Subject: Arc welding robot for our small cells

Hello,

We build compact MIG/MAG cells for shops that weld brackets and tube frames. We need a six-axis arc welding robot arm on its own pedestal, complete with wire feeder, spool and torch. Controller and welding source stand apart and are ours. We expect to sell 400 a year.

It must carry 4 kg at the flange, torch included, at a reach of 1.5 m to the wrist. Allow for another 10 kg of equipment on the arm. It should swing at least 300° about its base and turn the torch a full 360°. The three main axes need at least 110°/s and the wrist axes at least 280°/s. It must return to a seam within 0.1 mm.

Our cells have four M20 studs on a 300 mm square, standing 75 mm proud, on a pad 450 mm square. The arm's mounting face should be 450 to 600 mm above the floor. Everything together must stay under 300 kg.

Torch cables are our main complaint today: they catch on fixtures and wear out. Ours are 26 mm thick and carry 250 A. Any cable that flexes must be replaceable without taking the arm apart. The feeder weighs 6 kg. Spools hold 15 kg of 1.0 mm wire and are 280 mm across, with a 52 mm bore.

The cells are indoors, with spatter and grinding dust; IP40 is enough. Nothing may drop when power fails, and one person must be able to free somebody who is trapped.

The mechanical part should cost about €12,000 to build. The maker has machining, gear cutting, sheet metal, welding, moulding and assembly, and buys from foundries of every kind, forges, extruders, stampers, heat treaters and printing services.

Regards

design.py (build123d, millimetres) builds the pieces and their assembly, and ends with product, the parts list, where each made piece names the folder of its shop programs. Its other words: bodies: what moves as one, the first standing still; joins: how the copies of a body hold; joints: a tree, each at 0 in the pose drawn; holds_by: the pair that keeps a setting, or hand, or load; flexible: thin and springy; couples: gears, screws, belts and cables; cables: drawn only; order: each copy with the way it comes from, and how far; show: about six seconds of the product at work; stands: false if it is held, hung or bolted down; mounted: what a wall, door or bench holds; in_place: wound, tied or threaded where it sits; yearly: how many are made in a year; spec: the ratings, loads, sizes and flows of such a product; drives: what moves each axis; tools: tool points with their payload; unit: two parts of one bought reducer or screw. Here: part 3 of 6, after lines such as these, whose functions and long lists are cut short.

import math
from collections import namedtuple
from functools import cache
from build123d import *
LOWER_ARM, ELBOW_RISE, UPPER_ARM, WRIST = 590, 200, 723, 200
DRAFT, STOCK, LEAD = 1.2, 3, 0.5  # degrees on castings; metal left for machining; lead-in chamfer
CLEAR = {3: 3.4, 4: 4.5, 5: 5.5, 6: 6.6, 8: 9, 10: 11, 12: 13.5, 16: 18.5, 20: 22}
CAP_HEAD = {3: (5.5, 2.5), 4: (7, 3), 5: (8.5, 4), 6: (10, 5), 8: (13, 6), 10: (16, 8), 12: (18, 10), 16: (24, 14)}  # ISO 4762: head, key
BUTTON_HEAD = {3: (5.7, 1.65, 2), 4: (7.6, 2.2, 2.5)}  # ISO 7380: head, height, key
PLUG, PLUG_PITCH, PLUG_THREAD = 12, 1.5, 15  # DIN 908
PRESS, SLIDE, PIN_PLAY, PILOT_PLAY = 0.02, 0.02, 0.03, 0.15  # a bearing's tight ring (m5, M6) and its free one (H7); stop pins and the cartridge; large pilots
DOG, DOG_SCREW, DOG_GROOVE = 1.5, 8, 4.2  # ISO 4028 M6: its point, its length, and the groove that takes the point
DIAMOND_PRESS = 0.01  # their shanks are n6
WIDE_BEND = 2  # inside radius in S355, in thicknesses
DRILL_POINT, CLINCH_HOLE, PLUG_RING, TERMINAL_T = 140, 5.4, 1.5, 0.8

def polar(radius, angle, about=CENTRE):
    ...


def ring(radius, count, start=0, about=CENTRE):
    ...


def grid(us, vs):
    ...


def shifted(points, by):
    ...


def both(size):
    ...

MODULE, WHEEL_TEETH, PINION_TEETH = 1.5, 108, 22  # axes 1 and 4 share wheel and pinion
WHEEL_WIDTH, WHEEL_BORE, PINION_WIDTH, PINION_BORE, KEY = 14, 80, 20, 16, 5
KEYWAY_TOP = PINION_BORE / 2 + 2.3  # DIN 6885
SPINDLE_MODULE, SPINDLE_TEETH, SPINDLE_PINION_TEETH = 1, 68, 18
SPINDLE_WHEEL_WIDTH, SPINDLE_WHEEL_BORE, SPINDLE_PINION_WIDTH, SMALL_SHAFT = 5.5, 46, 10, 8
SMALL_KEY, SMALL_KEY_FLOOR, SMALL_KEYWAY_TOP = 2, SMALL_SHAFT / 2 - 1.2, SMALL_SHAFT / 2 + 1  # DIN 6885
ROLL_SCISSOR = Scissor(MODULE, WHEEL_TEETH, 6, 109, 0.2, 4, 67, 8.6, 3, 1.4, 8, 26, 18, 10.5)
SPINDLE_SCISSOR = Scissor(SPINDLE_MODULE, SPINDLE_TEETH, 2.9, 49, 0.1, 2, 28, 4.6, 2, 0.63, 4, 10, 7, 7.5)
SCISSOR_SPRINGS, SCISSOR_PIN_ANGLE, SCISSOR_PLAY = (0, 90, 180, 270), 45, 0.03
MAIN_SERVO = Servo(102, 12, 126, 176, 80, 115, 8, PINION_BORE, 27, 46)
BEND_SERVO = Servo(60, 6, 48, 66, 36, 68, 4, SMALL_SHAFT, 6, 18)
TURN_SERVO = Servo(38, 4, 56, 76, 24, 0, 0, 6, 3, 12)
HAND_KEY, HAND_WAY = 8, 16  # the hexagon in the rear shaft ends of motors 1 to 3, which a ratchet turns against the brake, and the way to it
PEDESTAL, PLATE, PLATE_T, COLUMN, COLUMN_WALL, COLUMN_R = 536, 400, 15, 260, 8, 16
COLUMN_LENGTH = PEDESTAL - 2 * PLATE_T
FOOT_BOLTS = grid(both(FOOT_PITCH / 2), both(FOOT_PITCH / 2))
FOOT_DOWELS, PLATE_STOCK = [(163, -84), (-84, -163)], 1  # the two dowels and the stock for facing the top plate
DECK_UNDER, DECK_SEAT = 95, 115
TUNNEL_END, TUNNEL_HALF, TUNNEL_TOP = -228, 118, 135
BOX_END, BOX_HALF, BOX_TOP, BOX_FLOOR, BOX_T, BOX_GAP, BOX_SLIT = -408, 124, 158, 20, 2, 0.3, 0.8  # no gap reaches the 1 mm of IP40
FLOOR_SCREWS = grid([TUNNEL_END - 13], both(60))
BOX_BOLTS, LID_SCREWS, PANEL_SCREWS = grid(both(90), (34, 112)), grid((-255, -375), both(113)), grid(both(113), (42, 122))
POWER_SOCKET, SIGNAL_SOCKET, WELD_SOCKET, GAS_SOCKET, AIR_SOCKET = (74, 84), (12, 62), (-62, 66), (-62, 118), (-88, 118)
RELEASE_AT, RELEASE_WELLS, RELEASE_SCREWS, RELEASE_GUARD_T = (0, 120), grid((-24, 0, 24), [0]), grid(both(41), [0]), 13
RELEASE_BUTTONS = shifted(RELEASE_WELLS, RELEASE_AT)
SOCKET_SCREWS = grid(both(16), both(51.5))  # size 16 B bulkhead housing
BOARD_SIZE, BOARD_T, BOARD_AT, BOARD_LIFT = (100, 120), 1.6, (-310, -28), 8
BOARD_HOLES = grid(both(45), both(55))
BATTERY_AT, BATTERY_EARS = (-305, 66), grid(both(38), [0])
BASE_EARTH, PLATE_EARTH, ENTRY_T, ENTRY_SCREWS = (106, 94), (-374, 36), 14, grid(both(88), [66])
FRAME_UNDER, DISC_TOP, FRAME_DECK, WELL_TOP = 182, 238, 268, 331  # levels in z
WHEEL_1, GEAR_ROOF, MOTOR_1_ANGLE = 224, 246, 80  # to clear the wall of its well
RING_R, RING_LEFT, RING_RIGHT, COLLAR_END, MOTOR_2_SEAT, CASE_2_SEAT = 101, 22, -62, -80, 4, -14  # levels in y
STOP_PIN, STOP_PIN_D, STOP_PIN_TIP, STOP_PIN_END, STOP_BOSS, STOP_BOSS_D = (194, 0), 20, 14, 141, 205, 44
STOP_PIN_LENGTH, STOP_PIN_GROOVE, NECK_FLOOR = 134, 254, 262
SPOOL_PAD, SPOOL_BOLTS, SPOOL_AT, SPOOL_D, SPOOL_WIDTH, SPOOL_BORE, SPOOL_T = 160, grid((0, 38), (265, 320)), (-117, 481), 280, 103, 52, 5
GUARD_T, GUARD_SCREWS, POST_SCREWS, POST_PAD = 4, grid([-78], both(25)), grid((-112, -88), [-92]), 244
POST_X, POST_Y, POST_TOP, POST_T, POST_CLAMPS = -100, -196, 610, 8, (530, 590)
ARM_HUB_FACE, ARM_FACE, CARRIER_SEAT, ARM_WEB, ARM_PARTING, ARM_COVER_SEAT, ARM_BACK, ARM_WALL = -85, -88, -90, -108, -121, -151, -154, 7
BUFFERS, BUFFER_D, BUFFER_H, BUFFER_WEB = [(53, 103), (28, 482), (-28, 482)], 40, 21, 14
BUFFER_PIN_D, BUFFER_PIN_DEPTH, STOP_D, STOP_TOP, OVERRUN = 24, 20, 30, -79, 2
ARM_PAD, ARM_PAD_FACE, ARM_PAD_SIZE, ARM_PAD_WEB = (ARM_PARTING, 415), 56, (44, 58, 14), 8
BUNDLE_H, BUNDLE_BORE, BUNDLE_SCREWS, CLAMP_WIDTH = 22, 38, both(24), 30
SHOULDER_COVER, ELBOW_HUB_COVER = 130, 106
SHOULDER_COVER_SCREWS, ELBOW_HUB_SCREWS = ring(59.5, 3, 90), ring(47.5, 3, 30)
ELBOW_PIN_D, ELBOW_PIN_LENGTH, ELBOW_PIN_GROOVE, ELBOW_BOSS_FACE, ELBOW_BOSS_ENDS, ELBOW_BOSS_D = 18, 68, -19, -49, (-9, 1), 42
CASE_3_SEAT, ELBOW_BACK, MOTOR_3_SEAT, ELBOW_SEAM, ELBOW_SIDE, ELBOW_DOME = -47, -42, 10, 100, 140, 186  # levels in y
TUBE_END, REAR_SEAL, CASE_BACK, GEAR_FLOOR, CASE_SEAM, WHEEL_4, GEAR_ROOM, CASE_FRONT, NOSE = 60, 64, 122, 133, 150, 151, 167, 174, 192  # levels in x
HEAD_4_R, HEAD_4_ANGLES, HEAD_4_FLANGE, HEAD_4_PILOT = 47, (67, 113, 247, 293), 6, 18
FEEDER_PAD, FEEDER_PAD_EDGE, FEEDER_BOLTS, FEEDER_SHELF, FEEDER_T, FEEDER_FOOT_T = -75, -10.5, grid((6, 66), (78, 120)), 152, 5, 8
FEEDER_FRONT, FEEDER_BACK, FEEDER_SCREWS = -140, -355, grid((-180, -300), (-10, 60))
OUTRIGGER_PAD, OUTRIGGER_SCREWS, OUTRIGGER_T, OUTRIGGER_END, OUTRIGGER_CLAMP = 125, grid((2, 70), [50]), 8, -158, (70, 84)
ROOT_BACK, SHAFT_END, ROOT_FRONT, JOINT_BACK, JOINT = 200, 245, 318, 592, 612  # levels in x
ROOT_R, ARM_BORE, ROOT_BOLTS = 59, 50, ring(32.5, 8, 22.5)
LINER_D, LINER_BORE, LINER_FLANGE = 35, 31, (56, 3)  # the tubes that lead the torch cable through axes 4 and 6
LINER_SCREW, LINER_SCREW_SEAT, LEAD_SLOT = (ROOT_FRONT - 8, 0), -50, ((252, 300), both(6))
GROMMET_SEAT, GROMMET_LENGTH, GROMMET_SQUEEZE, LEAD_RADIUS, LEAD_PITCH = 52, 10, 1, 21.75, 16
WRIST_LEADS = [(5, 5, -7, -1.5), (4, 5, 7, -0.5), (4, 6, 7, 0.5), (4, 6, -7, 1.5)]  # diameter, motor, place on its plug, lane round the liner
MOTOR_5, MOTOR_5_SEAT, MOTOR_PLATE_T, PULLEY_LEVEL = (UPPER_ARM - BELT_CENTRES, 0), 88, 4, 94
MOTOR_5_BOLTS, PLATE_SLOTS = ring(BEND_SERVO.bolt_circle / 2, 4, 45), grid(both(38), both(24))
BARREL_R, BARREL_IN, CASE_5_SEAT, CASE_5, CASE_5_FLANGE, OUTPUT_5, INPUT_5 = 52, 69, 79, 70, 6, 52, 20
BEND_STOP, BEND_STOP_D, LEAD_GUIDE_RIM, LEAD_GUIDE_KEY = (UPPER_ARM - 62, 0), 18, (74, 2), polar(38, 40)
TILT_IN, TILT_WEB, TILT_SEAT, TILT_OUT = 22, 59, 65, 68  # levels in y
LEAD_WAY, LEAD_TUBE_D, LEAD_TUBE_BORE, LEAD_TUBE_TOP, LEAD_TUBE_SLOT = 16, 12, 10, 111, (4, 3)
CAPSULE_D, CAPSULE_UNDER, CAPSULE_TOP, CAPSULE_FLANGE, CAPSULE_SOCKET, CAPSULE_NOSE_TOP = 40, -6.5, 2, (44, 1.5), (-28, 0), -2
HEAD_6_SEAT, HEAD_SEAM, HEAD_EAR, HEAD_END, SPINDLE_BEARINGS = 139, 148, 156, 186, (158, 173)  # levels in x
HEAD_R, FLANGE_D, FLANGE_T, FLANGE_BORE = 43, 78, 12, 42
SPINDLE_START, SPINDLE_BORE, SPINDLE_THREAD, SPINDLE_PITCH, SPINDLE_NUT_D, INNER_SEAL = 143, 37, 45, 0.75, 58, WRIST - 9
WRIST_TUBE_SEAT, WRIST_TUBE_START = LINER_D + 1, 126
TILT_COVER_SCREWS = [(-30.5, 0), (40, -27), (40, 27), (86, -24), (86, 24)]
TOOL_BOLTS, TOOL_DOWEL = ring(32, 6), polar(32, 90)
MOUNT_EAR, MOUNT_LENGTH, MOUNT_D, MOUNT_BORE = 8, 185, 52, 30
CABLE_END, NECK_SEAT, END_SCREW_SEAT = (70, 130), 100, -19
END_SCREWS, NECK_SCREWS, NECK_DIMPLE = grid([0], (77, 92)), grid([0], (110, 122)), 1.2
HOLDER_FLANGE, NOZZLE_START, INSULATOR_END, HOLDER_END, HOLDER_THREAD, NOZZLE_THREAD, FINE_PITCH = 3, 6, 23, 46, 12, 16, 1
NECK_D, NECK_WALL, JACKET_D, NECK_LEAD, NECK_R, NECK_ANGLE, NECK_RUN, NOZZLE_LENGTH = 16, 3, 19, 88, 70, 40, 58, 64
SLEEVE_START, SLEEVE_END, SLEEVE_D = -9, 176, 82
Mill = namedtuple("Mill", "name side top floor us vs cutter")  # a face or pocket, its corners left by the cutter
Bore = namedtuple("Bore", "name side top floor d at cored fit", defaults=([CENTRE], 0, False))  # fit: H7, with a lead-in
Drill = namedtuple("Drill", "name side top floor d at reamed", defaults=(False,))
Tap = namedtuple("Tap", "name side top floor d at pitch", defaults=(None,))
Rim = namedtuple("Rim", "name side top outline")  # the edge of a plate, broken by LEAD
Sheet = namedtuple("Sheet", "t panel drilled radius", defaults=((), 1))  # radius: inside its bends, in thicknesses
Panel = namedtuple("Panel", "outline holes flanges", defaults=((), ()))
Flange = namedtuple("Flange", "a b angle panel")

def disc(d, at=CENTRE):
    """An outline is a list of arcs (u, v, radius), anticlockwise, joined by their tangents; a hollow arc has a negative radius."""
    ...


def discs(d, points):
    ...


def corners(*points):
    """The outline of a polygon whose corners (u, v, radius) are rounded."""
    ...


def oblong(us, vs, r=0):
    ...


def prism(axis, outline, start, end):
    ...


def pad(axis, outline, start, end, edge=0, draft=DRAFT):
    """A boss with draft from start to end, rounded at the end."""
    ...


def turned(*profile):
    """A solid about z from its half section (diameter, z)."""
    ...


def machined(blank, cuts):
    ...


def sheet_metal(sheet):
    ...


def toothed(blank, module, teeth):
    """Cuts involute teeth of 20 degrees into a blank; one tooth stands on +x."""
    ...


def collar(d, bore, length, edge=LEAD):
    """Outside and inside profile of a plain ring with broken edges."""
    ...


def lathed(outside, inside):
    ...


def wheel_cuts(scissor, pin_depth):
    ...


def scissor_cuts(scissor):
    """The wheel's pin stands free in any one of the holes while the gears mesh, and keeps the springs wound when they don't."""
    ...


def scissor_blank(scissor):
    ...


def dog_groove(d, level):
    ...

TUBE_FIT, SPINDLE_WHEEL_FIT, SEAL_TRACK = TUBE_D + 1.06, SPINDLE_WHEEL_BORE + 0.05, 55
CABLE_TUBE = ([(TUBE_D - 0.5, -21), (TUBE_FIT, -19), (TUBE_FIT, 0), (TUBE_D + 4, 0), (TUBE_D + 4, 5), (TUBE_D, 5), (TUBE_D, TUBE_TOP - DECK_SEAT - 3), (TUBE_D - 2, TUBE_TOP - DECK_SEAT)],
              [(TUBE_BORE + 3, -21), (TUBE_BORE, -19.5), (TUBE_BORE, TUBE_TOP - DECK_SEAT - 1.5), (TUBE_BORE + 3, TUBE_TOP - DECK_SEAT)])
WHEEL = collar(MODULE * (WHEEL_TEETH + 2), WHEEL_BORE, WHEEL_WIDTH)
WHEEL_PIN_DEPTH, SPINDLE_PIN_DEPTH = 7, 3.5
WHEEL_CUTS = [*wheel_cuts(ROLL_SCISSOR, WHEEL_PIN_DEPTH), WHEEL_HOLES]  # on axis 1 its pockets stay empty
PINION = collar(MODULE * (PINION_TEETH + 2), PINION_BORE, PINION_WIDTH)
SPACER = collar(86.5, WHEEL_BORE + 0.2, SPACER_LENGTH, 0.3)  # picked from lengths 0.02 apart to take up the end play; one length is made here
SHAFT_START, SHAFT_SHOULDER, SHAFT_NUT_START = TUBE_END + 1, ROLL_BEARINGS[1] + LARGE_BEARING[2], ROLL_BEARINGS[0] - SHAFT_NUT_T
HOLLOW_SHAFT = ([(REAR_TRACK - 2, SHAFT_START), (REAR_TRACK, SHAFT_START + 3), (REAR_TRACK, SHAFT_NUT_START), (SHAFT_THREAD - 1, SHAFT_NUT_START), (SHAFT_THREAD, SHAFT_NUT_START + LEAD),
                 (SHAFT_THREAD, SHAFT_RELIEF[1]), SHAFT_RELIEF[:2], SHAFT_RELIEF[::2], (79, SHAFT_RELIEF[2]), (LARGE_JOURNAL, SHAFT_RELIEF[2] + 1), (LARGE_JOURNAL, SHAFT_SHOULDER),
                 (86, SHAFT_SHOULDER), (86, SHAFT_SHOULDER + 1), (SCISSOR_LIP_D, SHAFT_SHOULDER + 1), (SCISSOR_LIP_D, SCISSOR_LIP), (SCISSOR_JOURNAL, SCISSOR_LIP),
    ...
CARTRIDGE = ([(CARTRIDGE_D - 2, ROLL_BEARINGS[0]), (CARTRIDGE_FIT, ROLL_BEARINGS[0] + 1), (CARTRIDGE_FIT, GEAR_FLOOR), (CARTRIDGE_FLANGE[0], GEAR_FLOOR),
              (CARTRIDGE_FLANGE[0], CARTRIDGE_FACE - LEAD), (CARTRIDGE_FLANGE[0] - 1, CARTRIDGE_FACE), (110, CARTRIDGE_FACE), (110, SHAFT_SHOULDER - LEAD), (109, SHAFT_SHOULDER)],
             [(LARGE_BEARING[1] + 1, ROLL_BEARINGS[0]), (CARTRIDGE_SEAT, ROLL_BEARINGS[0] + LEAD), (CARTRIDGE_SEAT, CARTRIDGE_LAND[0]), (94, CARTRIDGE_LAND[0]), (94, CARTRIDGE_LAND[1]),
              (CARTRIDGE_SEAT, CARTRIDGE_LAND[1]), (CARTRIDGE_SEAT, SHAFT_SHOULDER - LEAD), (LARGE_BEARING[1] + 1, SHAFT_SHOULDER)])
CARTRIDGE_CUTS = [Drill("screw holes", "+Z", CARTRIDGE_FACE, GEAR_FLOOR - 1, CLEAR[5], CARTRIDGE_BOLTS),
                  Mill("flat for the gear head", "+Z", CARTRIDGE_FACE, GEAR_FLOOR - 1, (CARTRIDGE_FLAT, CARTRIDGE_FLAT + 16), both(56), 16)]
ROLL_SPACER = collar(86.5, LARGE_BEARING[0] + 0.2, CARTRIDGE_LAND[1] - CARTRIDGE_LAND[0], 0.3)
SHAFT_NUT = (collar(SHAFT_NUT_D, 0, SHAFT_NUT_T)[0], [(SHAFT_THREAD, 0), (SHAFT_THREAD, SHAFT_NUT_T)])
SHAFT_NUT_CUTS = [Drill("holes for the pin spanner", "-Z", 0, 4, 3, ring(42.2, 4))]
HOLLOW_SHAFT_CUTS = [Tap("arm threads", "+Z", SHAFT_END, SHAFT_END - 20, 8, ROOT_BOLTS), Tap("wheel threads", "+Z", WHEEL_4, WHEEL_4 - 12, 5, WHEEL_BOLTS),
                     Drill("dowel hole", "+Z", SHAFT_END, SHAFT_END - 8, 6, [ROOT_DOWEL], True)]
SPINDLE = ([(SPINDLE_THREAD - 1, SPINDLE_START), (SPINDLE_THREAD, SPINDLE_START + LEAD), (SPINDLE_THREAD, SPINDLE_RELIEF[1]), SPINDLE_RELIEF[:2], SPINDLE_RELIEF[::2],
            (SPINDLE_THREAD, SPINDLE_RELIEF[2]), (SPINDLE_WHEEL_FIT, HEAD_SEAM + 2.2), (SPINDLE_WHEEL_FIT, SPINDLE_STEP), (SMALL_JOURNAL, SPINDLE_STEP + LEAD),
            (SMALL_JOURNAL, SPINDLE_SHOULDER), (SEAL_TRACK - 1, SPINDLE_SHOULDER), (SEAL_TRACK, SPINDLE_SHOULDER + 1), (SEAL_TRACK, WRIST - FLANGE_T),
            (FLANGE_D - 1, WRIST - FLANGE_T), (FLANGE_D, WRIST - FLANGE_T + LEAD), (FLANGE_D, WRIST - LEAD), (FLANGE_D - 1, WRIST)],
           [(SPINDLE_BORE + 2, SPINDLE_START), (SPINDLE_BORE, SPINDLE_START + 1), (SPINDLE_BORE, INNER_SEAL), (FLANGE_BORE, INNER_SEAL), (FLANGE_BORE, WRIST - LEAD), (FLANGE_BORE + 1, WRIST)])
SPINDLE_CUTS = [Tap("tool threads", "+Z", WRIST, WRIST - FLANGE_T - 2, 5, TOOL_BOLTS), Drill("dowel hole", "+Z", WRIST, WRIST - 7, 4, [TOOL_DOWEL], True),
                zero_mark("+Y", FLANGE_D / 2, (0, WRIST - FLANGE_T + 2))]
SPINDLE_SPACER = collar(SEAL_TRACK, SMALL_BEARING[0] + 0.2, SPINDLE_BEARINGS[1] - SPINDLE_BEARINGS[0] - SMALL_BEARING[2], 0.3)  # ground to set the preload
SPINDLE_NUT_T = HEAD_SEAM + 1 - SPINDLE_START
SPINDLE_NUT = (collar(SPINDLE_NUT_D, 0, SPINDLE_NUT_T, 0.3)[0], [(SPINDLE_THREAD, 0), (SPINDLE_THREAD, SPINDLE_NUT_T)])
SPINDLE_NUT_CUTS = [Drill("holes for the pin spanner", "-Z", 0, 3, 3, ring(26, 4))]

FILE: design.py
# It stands still inside the spindle, and the inner seal runs on it
WRIST_TUBE_FIT, WRIST_TUBE_STEP, WRIST_TUBE_END = WRIST_TUBE_SEAT + 0.05, SPINDLE_START - 2, WRIST - 3.5
WRIST_TUBE = ([(LINER_D, WRIST_TUBE_START), (WRIST_TUBE_FIT, WRIST_TUBE_START + 1), (WRIST_TUBE_FIT, WRIST_TUBE_STEP), (LINER_D, WRIST_TUBE_STEP), (LINER_D, WRIST_TUBE_END - 1), (LINER_D - 1, WRIST_TUBE_END)],
              [(LINER_BORE + 1, WRIST_TUBE_START), (LINER_BORE, WRIST_TUBE_START + LEAD), (LINER_BORE, WRIST_TUBE_END - LEAD), (LINER_BORE + 1, WRIST_TUBE_END)])
STOP_PIN_FIT, ELBOW_PIN_FIT = STOP_PIN_D - PIN_PLAY, ELBOW_PIN_D - PIN_PLAY
STOP_PIN_PROFILE = [(STOP_PIN_TIP - 2, 0), (STOP_PIN_TIP, 1), (STOP_PIN_FIT, STOP_BOSS - STOP_PIN_END - 2), *dog_groove(STOP_PIN_FIT, STOP_PIN_GROOVE - STOP_PIN_END),
                    (STOP_PIN_FIT, STOP_PIN_LENGTH - 2), (STOP_PIN_D - 1, STOP_PIN_LENGTH)]
ELBOW_PIN_PROFILE = [(ELBOW_PIN_D - 2, 0), (ELBOW_PIN_FIT, 1), *dog_groove(ELBOW_PIN_FIT, ELBOW_PIN_GROOVE - STOP_TOP),
                     (ELBOW_PIN_FIT, ELBOW_PIN_LENGTH - LEAD), (ELBOW_PIN_D - 1, ELBOW_PIN_LENGTH)]
# The spindle wheel's hub carries the scissor gear, and the nut's force past it.
HUB_SWELL = 0.04  # the thin hub grows as it is pressed onto the spindle, and is ground so much smaller
SPINDLE_HUB_D, SPINDLE_HUB = SPINDLE_SCISSOR.bore - SCISSOR_PLAY - HUB_SWELL, SPINDLE_SCISSOR.width + SPINDLE_SCISSOR.end_float
WHEEL_6 = SPINDLE_START + SPINDLE_NUT_T + SPINDLE_HUB
SPINDLE_WHEEL = ([(SPINDLE_HUB_D - 0.6, -SPINDLE_HUB), (SPINDLE_HUB_D, 0.3 - SPINDLE_HUB), (SPINDLE_HUB_D, 0), *collar(SPINDLE_MODULE * (SPINDLE_TEETH + 2), 0, SPINDLE_WHEEL_WIDTH, 0.3)[0],
                  (SEAL_TRACK, SPINDLE_WHEEL_WIDTH), (SEAL_TRACK, SPINDLE_BEARINGS[0] - WHEEL_6)],
                 shifted(collar(0, SPINDLE_WHEEL_BORE, SPINDLE_HUB + SPINDLE_BEARINGS[0] - WHEEL_6, 0.3)[1], (0, -SPINDLE_HUB)))
SPINDLE_PINION = collar(SPINDLE_MODULE * (SPINDLE_PINION_TEETH + 2), SMALL_SHAFT, SPINDLE_PINION_WIDTH, 0.3)
BUFFER_PIN = collar(BUFFER_PIN_D - 0.06, CLEAR[6], BUFFER_PIN_DEPTH + BUFFER_WEB)
# It keeps the leads of motor 6 off the spinning input of reducer 5, and its slot turns the twist capsule's hub with them
LEAD_TUBE_FIT = LEAD_WAY + 0.06
LEAD_TUBE = ([(19.4, TILT_WEB - 1.5), (20, TILT_WEB - 1.2), (20, TILT_WEB), (LEAD_TUBE_FIT, TILT_WEB), (LEAD_TUBE_FIT, TILT_SEAT - 2), (LEAD_TUBE_D, TILT_SEAT), (LEAD_TUBE_D, LEAD_TUBE_TOP)],
             [(LEAD_TUBE_BORE + 2, TILT_WEB - 1.5), (LEAD_TUBE_BORE, TILT_WEB - 0.5), (LEAD_TUBE_BORE, LEAD_TUBE_TOP)])
LEAD_TUBE_CUTS = [Mill("driving slot", "+Z", LEAD_TUBE_TOP, LEAD_TUBE_TOP - LEAD_TUBE_SLOT[1], both(LEAD_TUBE_D), both(LEAD_TUBE_SLOT[0] / 2), LEAD_TUBE_SLOT[0])]

# The welding current runs from the cable end by neck and tip holder to the contact tip.
# The mount, of laminate, keeps it off the robot; jacket and insulator overlap, and keep it off the outside and the nozzle.
TORCH_MOUNT = ([(FLANGE_BORE - 1, -3), (FLANGE_BORE - 0.1, -2.5), (FLANGE_BORE - 0.1, 0), (76, 0), (77, 0.5), (77, MOUNT_EAR - 0.5), (76, MOUNT_EAR), (MOUNT_D, MOUNT_EAR), (MOUNT_D, 125),
                (33, 152), (33, MOUNT_LENGTH - 1), (31, MOUNT_LENGTH)],
               [(MOUNT_BORE + 1, -3), (MOUNT_BORE, -2.5), (MOUNT_BORE, CABLE_END[1]), (JACKET_D + 0.5, CABLE_END[1]), (JACKET_D + 0.5, MOUNT_LENGTH - LEAD), (JACKET_D + 1.5, MOUNT_LENGTH)])
TORCH_MOUNT_CUTS = [Drill("screw holes", "-Z", 0, MOUNT_EAR + 1, CLEAR[5], TOOL_BOLTS), Drill("dowel hole", "-Z", 0, MOUNT_EAR + 1, 4, [TOOL_DOWEL], True),
                    Bore("screw seats", "-X", -MOUNT_D / 2, END_SCREW_SEAT, 12.5, END_SCREWS), Drill("cross holes", "-X", -MOUNT_D / 2, -12, CLEAR[6], END_SCREWS + NECK_SCREWS)]
TIP_HOLDER = ([(10, -16), (HOLDER_THREAD, -15), (HOLDER_THREAD, -3), (9.7, -3), (9.7, 0), (NECK_D, 0), (NECK_D, HOLDER_FLANGE), (10.5, HOLDER_FLANGE), (10.5, NOZZLE_START),
               (HOLDER_THREAD, NOZZLE_START), (HOLDER_THREAD, INSULATOR_END), (10, INSULATOR_END + 1), (10, HOLDER_END)],
              [(5, -16), (5, HOLDER_END - 9), (6, HOLDER_END - 9), (6, HOLDER_END)])
TIP_HOLDER_CUTS = [Drill("gas ports, which also take the pin key", side, 5, -6, 2.5, [(0, z)]) for side, z in (("+X", 28), ("+Y", 32))]
NOZZLE_D = 20
NOZZLE = ([(NOZZLE_D - 2, 0), (NOZZLE_D, 1), (NOZZLE_D, 24), (16.6, NOZZLE_LENGTH)], [(NOZZLE_THREAD, 0), (NOZZLE_THREAD, 19), (15, 19), (15, NOZZLE_LENGTH)])


def make_cable_tube():
    return lathed(*CABLE_TUBE)


@cache
def make_buffer_pin():
    return lathed(*BUFFER_PIN)


def make_lead_tube():
    return machined(lathed(*LEAD_TUBE), LEAD_TUBE_CUTS)


@cache
def make_wheel():
    return machined(toothed(lathed(*WHEEL), MODULE, WHEEL_TEETH), WHEEL_CUTS)


def keyway(length):
    return prism("Z", oblong((0, KEYWAY_TOP), both(KEY / 2)), 0, length)


@cache
def make_pinion():
    with BuildPart() as pinion:
        add(toothed(lathed(*PINION), MODULE, PINION_TEETH))
        add(keyway(PINION_WIDTH), mode=Mode.SUBTRACT)
    return pinion.part


def make_spacer():
    return lathed(*SPACER)


def make_hollow_shaft():
    return machined(lathed(*HOLLOW_SHAFT), HOLLOW_SHAFT_CUTS)


def make_bearing_cartridge():
    return machined(lathed(*CARTRIDGE), CARTRIDGE_CUTS)


def make_roll_spacer():
    return lathed(*ROLL_SPACER)


def make_shaft_nut():
    return machined(lathed(*SHAFT_NUT), SHAFT_NUT_CUTS)


def scissor_gear(scissor):
    return machined(toothed(lathed(*scissor_blank(scissor)), scissor.module, scissor.teeth), scissor_cuts(scissor))


def make_roll_scissor():
    return scissor_gear(ROLL_SCISSOR)


def make_spindle_scissor():
    return scissor_gear(SPINDLE_SCISSOR)


def make_spindle():
    return machined(lathed(*SPINDLE), SPINDLE_CUTS)


def make_spindle_spacer():
    return lathed(*SPINDLE_SPACER)


def make_spindle_nut():
    return machined(lathed(*SPINDLE_NUT), SPINDLE_NUT_CUTS)


def make_wrist_tube():
    return lathed(*WRIST_TUBE)


def make_stop_pin():
    return turned((0, 0), *STOP_PIN_PROFILE, (0, STOP_PIN_LENGTH))


@cache
def make_elbow_stop():
    return turned((0, 0), *ELBOW_PIN_PROFILE, (0, ELBOW_PIN_LENGTH))


def make_spindle_wheel():
    return machined(toothed(lathed(*SPINDLE_WHEEL), SPINDLE_MODULE, SPINDLE_TEETH), wheel_cuts(SPINDLE_SCISSOR, SPINDLE_PIN_DEPTH))


def make_spindle_pinion():
    with BuildPart() as pinion:
        add(toothed(lathed(*SPINDLE_PINION), SPINDLE_MODULE, SPINDLE_PINION_TEETH))
        add(prism("Z", oblong((0, SMALL_KEYWAY_TOP), both(SMALL_KEY / 2)), 0, SPINDLE_PINION_WIDTH), mode=Mode.SUBTRACT)
    return pinion.part


def make_torch_mount():
    return machined(lathed(*TORCH_MOUNT), TORCH_MOUNT_CUTS)


def make_tip_holder():
    return machined(lathed(*TIP_HOLDER), TIP_HOLDER_CUTS)


def make_nozzle():
    return lathed(*NOZZLE)


NECK_END, NECK_THREAD = Pos(NECK_R, 0, NECK_LEAD) * Rot(0, NECK_ANGLE, 0) * Pos(-NECK_R, 0, NECK_RUN), 19
NECK_CUTS = [Drill("seats of the set screws, which clock the neck", "-Y", -NECK_D / 2, NECK_DIMPLE - NECK_D / 2, 4, shifted(NECK_SCREWS, (0, -NECK_SEAT))),
             Mill("sealing face", "-Y", -NECK_D / 2, NECK_D / 2 + LEAD, both(NECK_D), (-10, 0), 10)]  # cut with the seats, which set the O-ring's squeeze


def neck_tube(d, bore, start):
    with BuildPart() as bent:
        with BuildLine(Plane.XZ):
            Line((0, start), (0, NECK_LEAD))
            CenterArc((NECK_R, NECK_LEAD), NECK_R, 180, -NECK_ANGLE)
            Line(polar(NECK_R, 180 - NECK_ANGLE, (NECK_R, NECK_LEAD)), (NECK_END.position.X, NECK_END.position.Z))
        with BuildSketch(Plane.XY.offset(start)):
            Circle(d / 2)
            Circle(bore / 2, mode=Mode.SUBTRACT)
        sweep()
    return bent.part


def make_torch_neck():
    with BuildPart() as neck:
        add(neck_tube(NECK_D, NECK_D - 2 * NECK_WALL, 0))
        with Locations(NECK_END):
            Hole(HOLDER_THREAD / 2, NECK_THREAD)
    return machined(neck.part, NECK_CUTS)


def make_neck_jacket():
    return neck_tube(JACKET_D, NECK_D, CABLE_END[1] - NECK_SEAT)


# ================================================================ printed pieces
def make_release_guard():
    """On axes 4 to 6, each brake's button lies 4 deep in a well of its own, where only a fingertip reaches it."""
    with BuildPart() as guard:
        add(pad("Z", oblong(both(48), both(15), 6), 0, RELEASE_GUARD_T, 1.5, draft=0))
        with Locations(*RELEASE_WELLS):
            Hole(10.5)
        with Locations(*[(*at, RELEASE_GUARD_T) for at in RELEASE_SCREWS]):
            CounterBoreHole(CLEAR[4] / 2, 4.5, RELEASE_GUARD_T - 4)
    return guard.part


def make_arm_liner():
    """It parts the torch cable from the wrist leads, and its flange shuts their way toward the arc. One screw holds it; drawn out forward, it leaves the whole bore to their plugs."""
    start, (flange, thick), fit = SHAFT_START + 1, LINER_FLANGE, ARM_BORE - 1.5
    back, front = (LINER_SCREW[0] + half for half in both(2.7))
    with BuildPart() as liner:
        add(turned((LINER_BORE + 1, start), (LINER_D - 1, start), (LINER_D, start + 1), (LINER_D, back - 4), (fit - 2, back - 4), (fit, back - 3), (fit, back), (39, back), (39, front),
                   (fit, front), (fit, ROOT_FRONT), (flange, ROOT_FRONT), (flange, ROOT_FRONT + thick), (LINER_BORE + 4, ROOT_FRONT + thick), (LINER_BORE, ROOT_FRONT - 3), (LINER_BORE, start + 3)))
        add(holes(CAP_HEAD[8][0] + 0.6, ROOT_BOLTS, ROOT_FRONT, ROOT_FRONT + thick), mode=Mode.SUBTRACT)
    return liner.part


CAPSULE_NOSE = [(*CAPSULE_SOCKET, 6), (-CAPSULE_D / 2 + 4, 0, 6)]


def make_lead_guide():
    """It roofs the wrist pulley, holds the twist capsule down on the lead tube, and keeps its case from turning."""
    (rim, thick), (flange, high), play = LEAD_GUIDE_RIM, CAPSULE_FLANGE, 0.3
    with BuildPart() as guide:
        add(turned((0, CAPSULE_UNDER), (CASE_5 - 1.5, CAPSULE_UNDER), (CASE_5 - 0.5, CAPSULE_UNDER + LEAD), (CASE_5 - 0.5, -thick), (rim, -thick), (rim, 0), (0, 0)))
        add(prism("Z", disc(5.6, LEAD_GUIDE_KEY), -thick, 0))
        Hole(CAPSULE_D / 2 + play)
        add(prism("Z", disc(flange + 2 * play), CAPSULE_UNDER, CAPSULE_UNDER + high + play), mode=Mode.SUBTRACT)
        add(prism("Z", oblong((-rim, 0), both(CAPSULE_NOSE[0][2] + play)), CAPSULE_UNDER, CAPSULE_NOSE_TOP + play), mode=Mode.SUBTRACT)
    return guide.part


# ================================================================ moulded pieces
SLEEVE = ([(SLEEVE_D, SLEEVE_START), (SLEEVE_D - 1, 124), (SLEEVE_D - 5, 132), (44, 156), (40, 162), (39, SLEEVE_END)],
          [(FLANGE_D - 0.4, SLEEVE_START), (FLANGE_D - 0.4, MOUNT_EAR), (FLANGE_D - 1, 123.5), (FLANGE_D - 5, 130.7), (41, 154.7), (32, 161), (32, SLEEVE_END)])


def make_sleeve():
    return lathed(*SLEEVE)


@cache
def make_buffer():
    with BuildPart() as buffer:
        add(pad("Z", disc(BUFFER_D), 0, BUFFER_H, 3, draft=3))
        Hole(7)
        add(prism("Z", disc(BUFFER_PIN_D), 0, BUFFER_WEB), mode=Mode.SUBTRACT)
    return buffer.part

def make_arm_pad():
    width, length, height = ARM_PAD_SIZE
    with BuildPart() as cushion:
        add(pad("Z", oblong(both(width / 2), both(length / 2), 8), 0, height, 3, draft=8))
        with Locations((0, 0, height)):
            CounterBoreHole(6.05, 7, height - ARM_PAD_WEB)
    return cushion.part


# ================================================================ plate and sheet
PLATE_OUTLINE = oblong(both(PLATE / 2), both(PLATE / 2), 3)
FOOT_PLATE = Sheet(PLATE_T, Panel(PLATE_OUTLINE, discs(CLEAR[20], FOOT_BOLTS)))
TOP_PLATE = Sheet(PLATE_T + PLATE_STOCK, Panel(PLATE_OUTLINE, [disc(60), *discs(CLEAR[16], FOOT_BOLTS)]))  # vent
FOOT_PLATE_FIXTURE, TOP_PLATE_FIXTURE = (Drill("fixture holes", "+Z", sheet.t, -1, CLEAR[6], ring(100, 4, 45)) for sheet in (FOOT_PLATE, TOP_PLATE))  # inside the column
SEAT_FROM, SEAT_TO = 90, PLATE / 2 + 15
SEAT_STRIPS = (SEAT_FROM, SEAT_TO), (-SEAT_TO, -SEAT_FROM)
TOP_PLATE_CUTS = [TOP_PLATE_FIXTURE,
                  *[Mill("side seat of the robot", "+Z", TOP_PLATE.t, PLATE_T, both(SEAT_TO), strip, 63) for strip in SEAT_STRIPS],
                  *[Mill("end seat of the robot", "+Z", TOP_PLATE.t, PLATE_T, strip, both(SEAT_FROM + 12), 20) for strip in SEAT_STRIPS],
                  Drill("dowel holes", "+Z", PLATE_T, PLATE_T - 10, 10, [(-x, -y) for x, y in FOOT_DOWELS], True)]
PLATE_RIMS = [Rim("lower edge", "-Z", 0, PLATE_OUTLINE), Rim("upper edge", "+Z", PLATE_T, PLATE_OUTLINE)]
BOX_BEND, BOX_UNDER, BOX_RIM, FLOOR_RIM = 2 * BOX_T, 4, 15, 78
BOX_DEEP, BOX_WIDE, TRAY_UNDER = TUNNEL_END - BOX_END - 2 * BOX_BEND, BOX_HALF - BOX_BEND, BOX_FLOOR - BOX_T


def polygon(*points):
    return corners(*[(*p, 0) for p in points])


def box_side(left):
    """A side wall with its rims for lid and connector plate; it steps up toward the rear. Its upright bends run on to the lid and close the corners."""
    def at(z, back):
        return z - BOX_UNDER if left else BOX_TOP - z, back

    top, high, short = BOX_TOP - BOX_BEND, BOX_TOP - TRAY_UNDER, BOX_BEND + BOX_GAP
    outline = polygon(at(top, 0), at(BOX_UNDER, 0), at(BOX_UNDER, 106), at(TRAY_UNDER, 112), at(TRAY_UNDER, BOX_DEEP), at(top, BOX_DEEP))
    rims = [((at(top, BOX_SLIT), at(top, BOX_DEEP - BOX_SLIT)), (0, BOX_DEEP - 2 * BOX_SLIT)),
            ((at(BOX_TOP, BOX_DEEP), at(TRAY_UNDER, BOX_DEEP)), (short, high) if left else (0, high - short))]
    return Panel(outline, flanges=[Flange(*(edge[::-1] if left else edge), 90, Panel(oblong(span, (0, BOX_RIM)))) for edge, span in rims])


BOX_FRONT = [(BOX_WIDE, BOX_TOP), (BOX_WIDE, BOX_UNDER), (FLOOR_RIM + BOX_SLIT, BOX_UNDER), (FLOOR_RIM + BOX_SLIT, BOX_FLOOR + BOX_BEND)]
BOX = Sheet(BOX_T, Panel(polygon(*BOX_FRONT, *[(-y, z) for y, z in BOX_FRONT[::-1]]),
                         [oblong(both(78), (46, 84), 6), *discs(CLEAR[6], BOX_BOLTS + ENTRY_SCREWS), disc(14, (-BASE_EARTH[0], BASE_EARTH[1]))],
                         [Flange((FLOOR_RIM, BOX_FLOOR + BOX_BEND), (-FLOOR_RIM, BOX_FLOOR + BOX_BEND), 90, Panel(oblong((0, 2 * FLOOR_RIM), (0, BOX_RIM)))),
                          Flange((BOX_WIDE, BOX_TOP), (BOX_WIDE, BOX_UNDER), 90, box_side(False)), Flange((-BOX_WIDE, BOX_UNDER), (-BOX_WIDE, BOX_TOP), 90, box_side(True))]),
            [Drill("holes of the lid nuts", "+Y", BOX_TOP, BOX_TOP - 4, CLINCH_HOLE, [(y, TUNNEL_END - x) for x, y in LID_SCREWS]),
             Drill("holes of the floor nuts", "-Y", BOX_FLOOR, BOX_FLOOR + 4, CLINCH_HOLE, [(y, TUNNEL_END - x) for x, y in FLOOR_SCREWS]),
             Drill("holes of the plate nuts", "+Z", TUNNEL_END - BOX_END, TUNNEL_END - BOX_END - 4, CLINCH_HOLE, PANEL_SCREWS)])
LID_LIP, LID_LIP_EDGE, LID_RELIEF = (-396, -334), BOX_HALF + BOX_GAP - BOX_T, 3  # a lip hangs from each side of the lid
LID_SIDE = [(TUNNEL_END, BOX_HALF + 2, 3), (LID_LIP[1] + LID_RELIEF, BOX_HALF + 2, 1), (LID_LIP[1] + LID_RELIEF, LID_LIP_EDGE, 0),
            (LID_LIP[0] - LID_RELIEF, LID_LIP_EDGE, 0), (LID_LIP[0] - LID_RELIEF, BOX_HALF + 2, 1), (BOX_END - 16, BOX_HALF + 2, 3)]
LID_LIP_PANEL = Panel(corners((0, 0, 0), (LID_LIP[1] - LID_LIP[0], 0, 0), (LID_LIP[1] - LID_LIP[0], 12, 2), (0, 12, 2)))
BOX_LID = Sheet(BOX_T, Panel(corners(*LID_SIDE, *[(x, -y, r) for x, y, r in LID_SIDE[::-1]]), discs(CLEAR[4], LID_SCREWS),
                             [Flange(*[(x, side * LID_LIP_EDGE) for x in LID_LIP[::side]], -90, LID_LIP_PANEL) for side in both(1)]))
# The tray fills the box from wall to wall as its floor, and carries board and battery
TRAY_HALF, TRAY_START = BOX_WIDE - BOX_GAP, BOX_END + BOX_T
TRAY_LENGTH = TUNNEL_END - BOX_T - BOX_GAP - TRAY_START
TRAY_NUTS = [*shifted(BATTERY_EARS, BATTERY_AT), PLATE_EARTH]
PLATE_NUTS = shifted(SOCKET_SCREWS, POWER_SOCKET) + shifted(RELEASE_SCREWS, RELEASE_AT)


def on_tray(points):
    return [(TRAY_HALF - y, x - TRAY_START) for x, y in points]


TRAY_SIDE = [(0, 0, 0), (-BOX_T, BOX_T, 0), (-BOX_T, TRAY_LENGTH, BOX_T)]
TRAY = Panel(corners(*TRAY_SIDE, *[(2 * TRAY_HALF - u, v, r) for u, v, r in TRAY_SIDE[::-1]]),
             discs(4.2, on_tray(shifted(BOARD_HOLES, BOARD_AT))) + discs(CLEAR[4], on_tray(FLOOR_SCREWS)))
CONNECTOR_PLATE = Sheet(BOX_T, Panel(
    oblong(both(BOX_HALF), (BOX_FLOOR + BOX_T, BOX_TOP - BOX_GAP), 2),
    [oblong((POWER_SOCKET[0] - 17.5, POWER_SOCKET[0] + 17.5), (POWER_SOCKET[1] - 41, POWER_SOCKET[1] + 41), 2), *discs(20.5, [SIGNAL_SOCKET, WELD_SOCKET]),
     *discs(12.5, [GAS_SOCKET, AIR_SOCKET, *RELEASE_BUTTONS]), *discs(CLEAR[4], PANEL_SCREWS)],
    [Flange((TRAY_HALF, BOX_FLOOR + BOX_T), (-TRAY_HALF, BOX_FLOOR + BOX_T), 90, TRAY)]),
    [Drill("holes of the socket and guard nuts", "-Z", 0, 4, CLINCH_HOLE, PLATE_NUTS),
     Drill("holes of the tray nuts", "-Y", TRAY_UNDER, BOX_FLOOR + 2, CLINCH_HOLE, [(y, x - BOX_END + BOX_T) for x, y in TRAY_NUTS])])
GUARD_SKIRT = Panel(corners((0, 0, 0), (52, 0, 0), (52, 78, 4), (0, 78, 4)))
GUARD = Sheet(GUARD_T, Panel(corners((-66, -38, 5), (-66, 38, 5), (-120, 88, 8), (-212, 88, 0), (-212, -68, 0), (-120, -68, 8)), discs(CLEAR[6], GUARD_SCREWS),
                           [Flange((-212, 88), (-160, 88), -90, GUARD_SKIRT), Flange((-160, -68), (-212, -68), -90, GUARD_SKIRT)]))
POST_HEEL, POST_LEG = POST_Y + (1 + WIDE_BEND) * POST_T, POST_TOP - POST_PAD - (1 + WIDE_BEND) * POST_T
POST = Sheet(POST_T, Panel(corners((POST_X - 31, POST_HEEL, 0), (POST_X + 31, POST_HEEL, 0), (POST_X + 26, -79, 6), (POST_X - 26, -79, 6)), discs(CLEAR[8], POST_SCREWS),
                           [Flange((POST_X + 31, POST_HEEL), (POST_X - 31, POST_HEEL), 90, Panel(corners((0, 0, 0), (62, 0, 0), (62, POST_LEG, 6), (0, POST_LEG, 6))))]),
             [Tap("clamp threads", "-Y", POST_Y, POST_Y + POST_T + 2, 6, grid([POST_X + x for x in BUNDLE_SCREWS], [z - POST_PAD for z in POST_CLAMPS]))], WIDE_BEND)
GUIDE_EDGE, GUIDE_HOLE = ((-204, 660), (-186, 696)), (20, 73)
SPOOL_BRACKET = Sheet(SPOOL_T, Panel(
    corners((64, 250, 6), (-20, 247, 8), (-60, 350, 40), (-170, 440, 40), (-198, 620, 30), (*GUIDE_EDGE[0], 0), (*GUIDE_EDGE[1], 0), (-94, 623, 40), (-36, 415, 50), (62, 355, 14)),
    [*discs(CLEAR[8], SPOOL_BOLTS), disc(CLEAR[12], SPOOL_AT)],
    [Flange(*GUIDE_EDGE, -90, Panel(corners((0, 0, 0), (math.dist(*GUIDE_EDGE), 0, 0), (math.dist(*GUIDE_EDGE), 97, 10), (0, 97, 10)), [disc(12.5, GUIDE_HOLE)]))]),
    radius=WIDE_BEND)
# The feeder's bracket is a channel; its shelf and both gussets are welded to the foot.
SHELF_BACK, SHELF_FRONT, SHELF_SIDES = -325, FEEDER_PAD - FEEDER_FOOT_T, (-31, 80)
GUSSET = SHELF_FRONT - SHELF_BACK
FEEDER_BRACKET = Sheet(FEEDER_T, Panel(oblong((SHELF_BACK, SHELF_FRONT), SHELF_SIDES), discs(CLEAR[6], FEEDER_SCREWS), [
    Flange((SHELF_BACK, SHELF_SIDES[1]), (SHELF_FRONT, SHELF_SIDES[1]), -90, Panel(corners((0, 0, 0), (GUSSET, 0, 0), (GUSSET, 70, 0), (GUSSET - 45, 70, 8), (0, 20, 2)))),
    Flange((SHELF_FRONT, SHELF_SIDES[0]), (SHELF_BACK, SHELF_SIDES[0]), -90, Panel(corners((0, 0, 0), (GUSSET, 0, 0), (GUSSET, 20, 2), (0, 29, 0))))]),
    radius=WIDE_BEND)
FOOT_RIGHT, FOOT_LEFT, FOOT_TOP = SHELF_SIDES[0] - 20, SHELF_SIDES[1] + 20, FEEDER_SHELF + 5
FEEDER_FOOT = Sheet(FEEDER_FOOT_T, Panel(corners((FOOT_LEFT, 62, 6), (FOOT_LEFT, FOOT_TOP, 6), (FOOT_RIGHT, FOOT_TOP, 6), (FOOT_RIGHT, 104, 4), (-6, 104, 6), (-6, 62, 6)),
                                       discs(CLEAR[8], FEEDER_BOLTS)))  # notched round the stop of axis 3
# The outrigger's end is bent back, and holds the harness clear of the lower arm over all of axis 3.
OUTRIGGER_CLAMP_SCREWS = shifted(grid(BUNDLE_SCREWS, [0]), OUTRIGGER_CLAMP)
OUTRIGGER_KNEE, OUTRIGGER_LEG = OUTRIGGER_END + (1 + WIDE_BEND) * OUTRIGGER_T, 72
OUTRIGGER = Sheet(OUTRIGGER_T, Panel(corners((82, 41, 3), (82, 59, 3), (-70, 59, 5), (-75, 101, 5), (OUTRIGGER_KNEE, 101, 0), (OUTRIGGER_KNEE, 67, 0), (-108, 67, 5), (-80, 41, 20)), (),
                                     [Flange((OUTRIGGER_KNEE, 67), (OUTRIGGER_KNEE, 101), -90, Panel(corners((0, 0, 0), (34, 0, 0), (34, OUTRIGGER_LEG, 5), (0, OUTRIGGER_LEG, 5))))]),
                  [Drill("screw holes", "+Z", OUTRIGGER_T, -1, CLEAR[6], OUTRIGGER_SCREWS),
                   Tap("clamp threads", "-X", OUTRIGGER_END, OUTRIGGER_END + OUTRIGGER_T + 2, 6, [(z, x - OUTRIGGER_PAD) for x, z in OUTRIGGER_CLAMP_SCREWS])], WIDE_BEND)
MOTOR_PLATE = Sheet(MOTOR_PLATE_T, Panel(oblong(both(46), both(31), 7), [disc(BEND_SERVO.pilot + 0.3), *[[(x - 1.5, y, CLEAR[5] / 2), (x + 1.5, y, CLEAR[5] / 2)] for x, y in PLATE_SLOTS]]),
                    [Tap("motor threads", "+Z", MOTOR_PLATE_T, -2, 4, MOTOR_5_BOLTS)])  # its slots set the belt's tension
SHOULDER_LID = Sheet(BOX_T, Panel(disc(SHOULDER_COVER), discs(CLEAR[4], SHOULDER_COVER_SCREWS)))
ELBOW_LID = Sheet(BOX_T, Panel(disc(ELBOW_HUB_COVER), discs(CLEAR[4], ELBOW_HUB_SCREWS)))
TILT_COVER = Sheet(BOX_T, Panel([(0, 0, 34.8), (96, -24, 5.5), (96, 24, 5.5)], discs(CLEAR[3], TILT_COVER_SCREWS)))


def with_broken_rims(blank):
    with BuildPart() as slab:
        add(blank)
        for rim in PLATE_RIMS:
            face = slab.faces().filter_by_position(Axis.Z, rim.top - 0.01, rim.top + 0.01).sort_by(SortBy.AREA)[-1]
            chamfer(face.outer_wire().edges(), LEAD)
    return slab.part


def make_foot_plate():
    return with_broken_rims(machined(sheet_metal(FOOT_PLATE), [FOOT_PLATE_FIXTURE]))


def make_top_plate():
    return with_broken_rims(machined(sheet_metal(TOP_PLATE), TOP_PLATE_CUTS))


def make_box():
    return sheet_metal(BOX)


def make_box_lid():
    return sheet_metal(BOX_LID)


def make_connector_plate():
    return sheet_metal(CONNECTOR_PLATE)


def make_guard():
    return sheet_metal(GUARD)


def make_post():
    return sheet_metal(POST)


def make_spool_bracket():
    return sheet_metal(SPOOL_BRACKET)


def make_feeder_bracket():
    return sheet_metal(FEEDER_BRACKET)


def make_feeder_foot():
    return sheet_metal(FEEDER_FOOT)


def make_outrigger():
    return sheet_metal(OUTRIGGER)


def make_motor_plate():
    return sheet_metal(MOTOR_PLATE)


def make_shoulder_lid():
    return sheet_metal(SHOULDER_LID)


def make_elbow_lid():
    return sheet_metal(ELBOW_LID)


def make_tilt_cover():
    return sheet_metal(TILT_COVER)


def make_column():
    with BuildPart() as column:
        with BuildSketch():
            RectangleRounded(COLUMN, COLUMN, COLUMN_R)
            RectangleRounded(COLUMN - 2 * COLUMN_WALL, COLUMN - 2 * COLUMN_WALL, COLUMN_R - COLUMN_WALL, mode=Mode.SUBTRACT)
        extrude(amount=COLUMN_LENGTH)
    return column.part


def make_measurement_board():
    with BuildPart() as board:
        with BuildSketch():
            Rectangle(*BOARD_SIZE)
            with Locations(*BOARD_HOLES):
                Circle(1.6, mode=Mode.SUBTRACT)
        extrude(amount=BOARD_T)
    return board.part


# ================================================================ bought: standard parts
def hexagon(across, start, end):
    with BuildPart() as part:
        with BuildSketch(Plane.XY.offset(start)):
            RegularPolygon(across / 2, 6, major_radius=False)
        extrude(amount=end - start)
    return part.part


def tube(d, bore, start, end):
    return turned((bore, start), (d, start), (d, end), (bore, end))


def holes(d, points, start, end):
    return [prism("Z", outline, start, end) for outline in discs(d, points)]


def socket_screw(d, length, head, key):
    top = head[-1][1]
    with BuildPart() as screw:
        add(turned((0, -length), (0.8 * d, -length), (d, 0.1 * d - length), (d, 0), *head, (0, top)))
        add(hexagon(key, 0.4 * top, top), mode=Mode.SUBTRACT)
    return screw.part


@cache
def make_cap_screw(d, length):
    head, key = CAP_HEAD[d]
    return socket_screw(d, length, [(head, 0), (head, 0.9 * d), (head - 0.2 * d, d)], key)


@cache
def make_button_screw(d, length):
    head, high, key = BUTTON_HEAD[d]
    return socket_screw(d, length, [(head, 0), (head, 0.15 * high), (0.82 * head, 0.6 * high), (0.5 * head, high)], key)


@cache
def make_oil_plug():
    return socket_screw(PLUG, 12, [(17, 0), (17, 2.5), (16, 3)], 6)


def make_set_screw(d, length):
    with BuildPart() as screw:
        add(turned((0, -length), (0.7 * d, -length), (d, 0.15 * d - length), (d, 0), (0, 0)))
        add(hexagon(d / 2, -0.4 * length, 0), mode=Mode.SUBTRACT)
    return screw.part


@cache
def make_nut(d, across, high):
    with BuildPart() as nut:
        add(hexagon(across, 0, high))
        add(turned((d, 0), (across, 0), (1.2 * across, 0.06 * across), (1.2 * across, high - 0.06 * across), (across, high), (d, high)), mode=Mode.INTERSECT)
    return nut.part


@cache
def make_washer(bore, d, t):
    return tube(d, bore, 0, t)


@cache
def make_dowel(d, length):
    return turned((0, 0), (0.8 * d, 0), (d, 0.1 * d), (d, length - 0.1 * d), (0.8 * d, length), (0, length))


@cache
def make_diamond_pin(size):
    """Its head bears on two lands only, so it clocks a piece that a pilot or a round dowel along x has centred"""
    head, high, shank, deep, _, _, (narrow, long) = size
    with BuildPart() as pin:
        add(turned((0, -deep), (shank - 2 * LEAD, -deep), (shank + DIAMOND_PRESS, LEAD - deep), (shank + DIAMOND_PRESS, 0),
                   (head, 0), (head, 0.4 * high), (0.6 * head, high), (0, high)))
        with BuildSketch():
            Circle(head)
            Polygon((narrow / 2, 0), (0, long / 2), (-narrow / 2, 0), (0, -long / 2), mode=Mode.SUBTRACT)
        extrude(amount=high, mode=Mode.SUBTRACT)
    return pin.part


@cache
def make_spring_pin(d, length):
    with BuildPart() as pin:
        add(make_dowel(d, length))
        Hole(0.3 * d)
        add(prism("Z", oblong((0, d), both(0.05 * d)), 0, length), mode=Mode.SUBTRACT)
    return pin.part


def make_anchor_stud():
    return turned((0, -75), (20, -75), (20, -2), (16, 0), (0, 0))


def key_seat(middle):
    return prism("X", [(0, middle - 4.5, KEY / 2), (0, middle + 4.5, KEY / 2)], PINION_BORE / 2 - 3, PINION_BORE / 2 + 2)


def make_key():
    return key_seat(PINION_WIDTH / 2)


def make_small_key():
    return prism("Z", oblong((SMALL_KEY_FLOOR, SMALL_KEY_FLOOR + SMALL_KEY), both(SMALL_KEY / 2)), 0.5, 8.5)


@cache
def make_dog_screw():
    with BuildPart() as screw:
        add(turned((0, -DOG_SCREW), (3.9, -DOG_SCREW), (3.9, DOG - DOG_SCREW), (6, DOG + LEAD - DOG_SCREW), (6, 0), (0, 0)))
        add(hexagon(3, -3.5, 0), mode=Mode.SUBTRACT)
    return screw.part


@cache
def make_clinch_nut():
    return turned((4, -0.9), (CLINCH_HOLE, -0.9), (CLINCH_HOLE, 0), (7.9, 0), (7.9, 2), (4, 2))


@cache
def make_hand_plug():
    return turned((0, -6), (HAND_WAY, -6), (HAND_WAY, 0), (HAND_WAY + 5, 0), (HAND_WAY + 5, 1), (HAND_WAY + 3, 2), (0, 2))


def make_o_ring(bore, cord=2):
    with BuildPart() as seal:
        Torus((bore + cord) / 2, cord / 2)
    return seal.part


def o_ring_groove(bore, face, way):
    return tube(bore + 5, bore - 0.6, face, face + 2 * O_RING_LIFT * way)


def make_lip_seal(bore, d, width):
    """Air side on z = 0."""
    section = [(0.93, 0), (1, 0.1), (1, 0.9), (0.93, 1), (0.72, 1), (0.72, 0.28), (0.32, 0.28), (0.36, 0.88), (0.23, 0.95), (0, 0.72), (0.2, 0.28), (0.22, 0)]
    return turned(*[(bore + a * (d - bore), b * width) for a, b in section])


def make_v_ring():
    """Stretched onto the shaft; its lip presses on the nose of the gear cover."""
    return turned((77.5, 1), (88, 1), (90, 4), (110, 4), (114, 3), (113, -1.2), (116, -1.2), (119, 3), (119, 6), (116, 8), (77.5, 8))


def make_grommet():
    """Squeezed between shaft and liner, it grips the wrist leads and shuts their way. It is slit to open round them; the closed slits are not drawn"""
    with BuildPart() as grommet:
        add(lathed(*collar(GROMMET_SEAT + GROMMET_SQUEEZE, LINER_D - GROMMET_SQUEEZE, GROMMET_LENGTH, 1)))
        add([prism("Z", disc(d, polar(LEAD_RADIUS, LEAD_PITCH * lane)), 0, GROMMET_LENGTH) for d, _, _, lane in WRIST_LEADS], mode=Mode.SUBTRACT)
    return grommet.part


@cache
def make_scissor_spring(scissor):
    """At its fitted length; its closed and ground ends are drawn open"""
    height = scissor.fitted - scissor.wire
    with BuildPart() as spring:
        with BuildLine():
            coil = Helix(height / scissor.turns, height, (scissor.coil - scissor.wire) / 2, center=(0, 0, scissor.wire / 2))
        with BuildSketch(Plane(coil @ 0, z_dir=coil % 0)):
            Circle(scissor.wire / 2)
        sweep(is_frenet=True)
    return spring.part


def bearing_ring(size, inside, outside):
    bore, d, width, _ = size
    with BuildPart() as race:
        with BuildSketch(Plane.XZ):
            with Locations(((inside + outside) / 4, width / 2)):
                Rectangle((outside - inside) / 2, width)
            chamfer(vertices(), 0.04 * width)
            with Locations(((d + bore) / 4, width / 2)):
                Circle(0.13 * (d - bore), mode=Mode.SUBTRACT)
        revolve(axis=Axis.Z)
    return race.part


@cache
def make_outer_ring(size):
    bore, d, *_ = size
    return bearing_ring(size, d - 0.35 * (d - bore), d)


@cache
def make_inner_ring(size):
    bore, d, *_ = size
    return bearing_ring(size, bore, bore + 0.35 * (d - bore))


@cache
def make_balls(size):
    bore, d, width, count = size
    ball, track = (d - bore) / 4, (d + bore) / 4
    with BuildPart() as balls:
        with BuildSketch(Plane.XZ):  # the cage
            with Locations((track, width / 2 + 0.2 * ball)):
                Rectangle(0.35 * ball, 0.8 * ball)
        revolve(axis=Axis.Z)
        with Locations((0, 0, width / 2)):
            with PolarLocations(track, count):
                Sphere(ball / 2)
    return balls.part


# ================================================================ bought: servo motors with brake and resolver
def servo_rooms(servo):
    """Diameter, front and back of rotor, brake and resolver."""
    return [(share * servo.square, -front * servo.length, -back * servo.length) for share, front, back in ((0.5, 0.12, 0.52), (0.62, 0.56, 0.74), (0.45, 0.8, 0.93))]


def servo_plug(servo):
    """Where the leads enter the motor."""
    if servo == MAIN_SERVO:
        return 88, 0, 14 - servo.body
    return (0, 0, -servo.length - 4) if not servo.bolt else (servo.square / 2 + 12, 0, -0.6 * servo.body)


@cache
def make_servo_stator(servo):
    half, bolts = servo.square / 2, ring(servo.bolt_circle / 2, 4, 45)
    outline = disc(servo.square) if servo == TURN_SERVO else oblong(both(half), both(half), 7 if servo == BEND_SERVO else 0.19 * servo.square)
    x, _, z = servo_plug(servo)
    with BuildPart() as stator:
        add(prism("Z", outline, 0, -servo.body))
        add(prism("Z", disc(servo.pilot - 0.04), 0, 2.5))
        if servo == MAIN_SERVO:
            box = corners((-52, -53, 9), (56, -53, 8), (100, -32, 8), (120, 0, 12), (100, 32, 8), (56, 53, 8), (-52, 53, 9))
            add(pad("Z", box, -servo.body, -servo.length, 3))  # connection box
            add(prism("Z", oblong((x - 10, x + 10), both(18), 4), -servo.body, z))
            add(holes(15, [(-51, 0), (81, -41), (81, 41)], 14 - servo.length, -servo.length), mode=Mode.SUBTRACT)
            add([Pos(*at, 14 - servo.length) * Rot(180, 0, 0) * make_cap_screw(4, 10) for at in ((-48, 0), (80, -38), (80, 38))])  # screws of its lid
            add(pad("Z", [(78, 0, 3), (106, 0, 3)], -servo.length, 2 - servo.length, draft=20), mode=Mode.SUBTRACT)
            with BuildSketch(Plane.XY.offset(-servo.flange - 6)):  # cooling ribs
                with PolarLocations(half, 4):
                    with GridLocations(0, 11, 1, 4):
                        Circle(3.5)
            extrude(amount=servo.flange + 10 - servo.body, mode=Mode.SUBTRACT)
        elif not servo.bolt:
            add(prism("Z", disc(servo.square - 2), -servo.body, -servo.length))
            add(prism("Z", oblong(both(6), both(9), 2), -servo.length, z))
        else:
            add(pad("Z", disc(0.7 * servo.square), -servo.body, -servo.length, 2, draft=0))
            add(prism("X", oblong(both(0.2 * servo.square), (z - 9, z + 9), 2), half - 1, x))
        if servo.shaft == PINION_BORE:
            add(o_ring_groove(O_RINGS["main motor" if servo == MAIN_SERVO else "motor 3"], 0, -1), mode=Mode.SUBTRACT)
            add(prism("Z", disc(HAND_WAY), -0.94 * servo.length, -servo.length - 1), mode=Mode.SUBTRACT)  # way to the hexagon
        if servo.bolt:
            add(holes(CLEAR[servo.bolt], bolts, 0, -servo.flange), mode=Mode.SUBTRACT)
            add([prism("Z", [(u, v, 1.2 * servo.bolt), (1.4 * u, 1.4 * v, 2.4 * servo.bolt)], -servo.flange, -servo.body) for u, v in bolts], mode=Mode.SUBTRACT)
            add([prism("Z", [(u, v, servo.bolt), (u * (1.3 if u < 0 else 1), 1.4 * v, 1.4 * servo.bolt)], -servo.body, -servo.length) for u, v in bolts], mode=Mode.SUBTRACT)
        add([prism("Z", disc(d), front, back) for d, front, back in servo_rooms(servo)], mode=Mode.SUBTRACT)
        add(prism("Z", disc(1.25 * servo.shaft + 0.1), 3, -0.95 * servo.length), mode=Mode.SUBTRACT)
    return stator.part


def keyed_end(shoulder, tip):
    return [key_seat(shoulder + PINION_WIDTH / 2), prism("Z", disc(5), tip, tip - 13)]


@cache
def make_servo_rotor(servo):
    d, front, back = servo_rooms(servo)[0]
    with BuildPart() as rotor:
        add(turned((0, -0.94 * servo.length), (1.25 * servo.shaft, -0.94 * servo.length), (1.25 * servo.shaft, servo.shoulder), (servo.shaft - 0.02, servo.shoulder),
                   (servo.shaft - 0.02, servo.tip - LEAD), (servo.shaft - 1, servo.tip), (0, servo.tip)))
        add(prism("Z", disc(d - 0.8), front - 0.2, back + 0.2))
        if servo.shaft == PINION_BORE:
            add([*keyed_end(servo.shoulder, servo.tip), hexagon(HAND_KEY, -0.95 * servo.length, 10 - 0.94 * servo.length)], mode=Mode.SUBTRACT)
        if servo == BEND_SERVO:
            add(prism("Z", oblong((servo.shaft / 2 - 0.5, servo.shaft), both(4)), servo.shoulder + 2, servo.tip), mode=Mode.SUBTRACT)
    return rotor.part


def make_servo_brake(servo):
    d, front, back = servo_rooms(servo)[1]
    return tube(d, 1.25 * servo.shaft + 0.4, back, front)


def make_servo_resolver(servo):
    d, front, back = servo_rooms(servo)[2]
    return tube(d, 1.25 * servo.shaft + 0.6, back, front)


# ================================================================ bought: reducers
# Ratios, ratings and masses are those of stock units; flanges, grooves and bolt circles are fitted to this robot
CASE_1_SEAT, INPUT_1_SEAT = FRAME_UNDER - DECK_SEAT, WHEEL_1 - DECK_SEAT  # from the carrier's face
CASE_2_TOP, CASE_3_TOP = CASE_2_SEAT - CARRIER_SEAT, CASE_3_SEAT - CARRIER_SEAT
O_RINGS = {"carrier 1": 112, "case 1": 194, "arm carrier": 44, "case 2": 84, "case 3": 114, "main motor": 84, "motor 3": 66, "head 4": 73, "neck": 11}  # each inside its screws
O_RING_LIFT = 0.775  # half the depth of their grooves
HEAD_4_HOLES, HEAD_4_RING = [polar(HEAD_4_R, a) for a in HEAD_4_ANGLES], -5
PINION_4, PINION_6 = WHEEL_4 - ROLL_SCISSOR.width - GEAR_FLOOR, HEAD_SEAM + 0.5 - HEAD_6_SEAT  # from the planetary heads' flanges
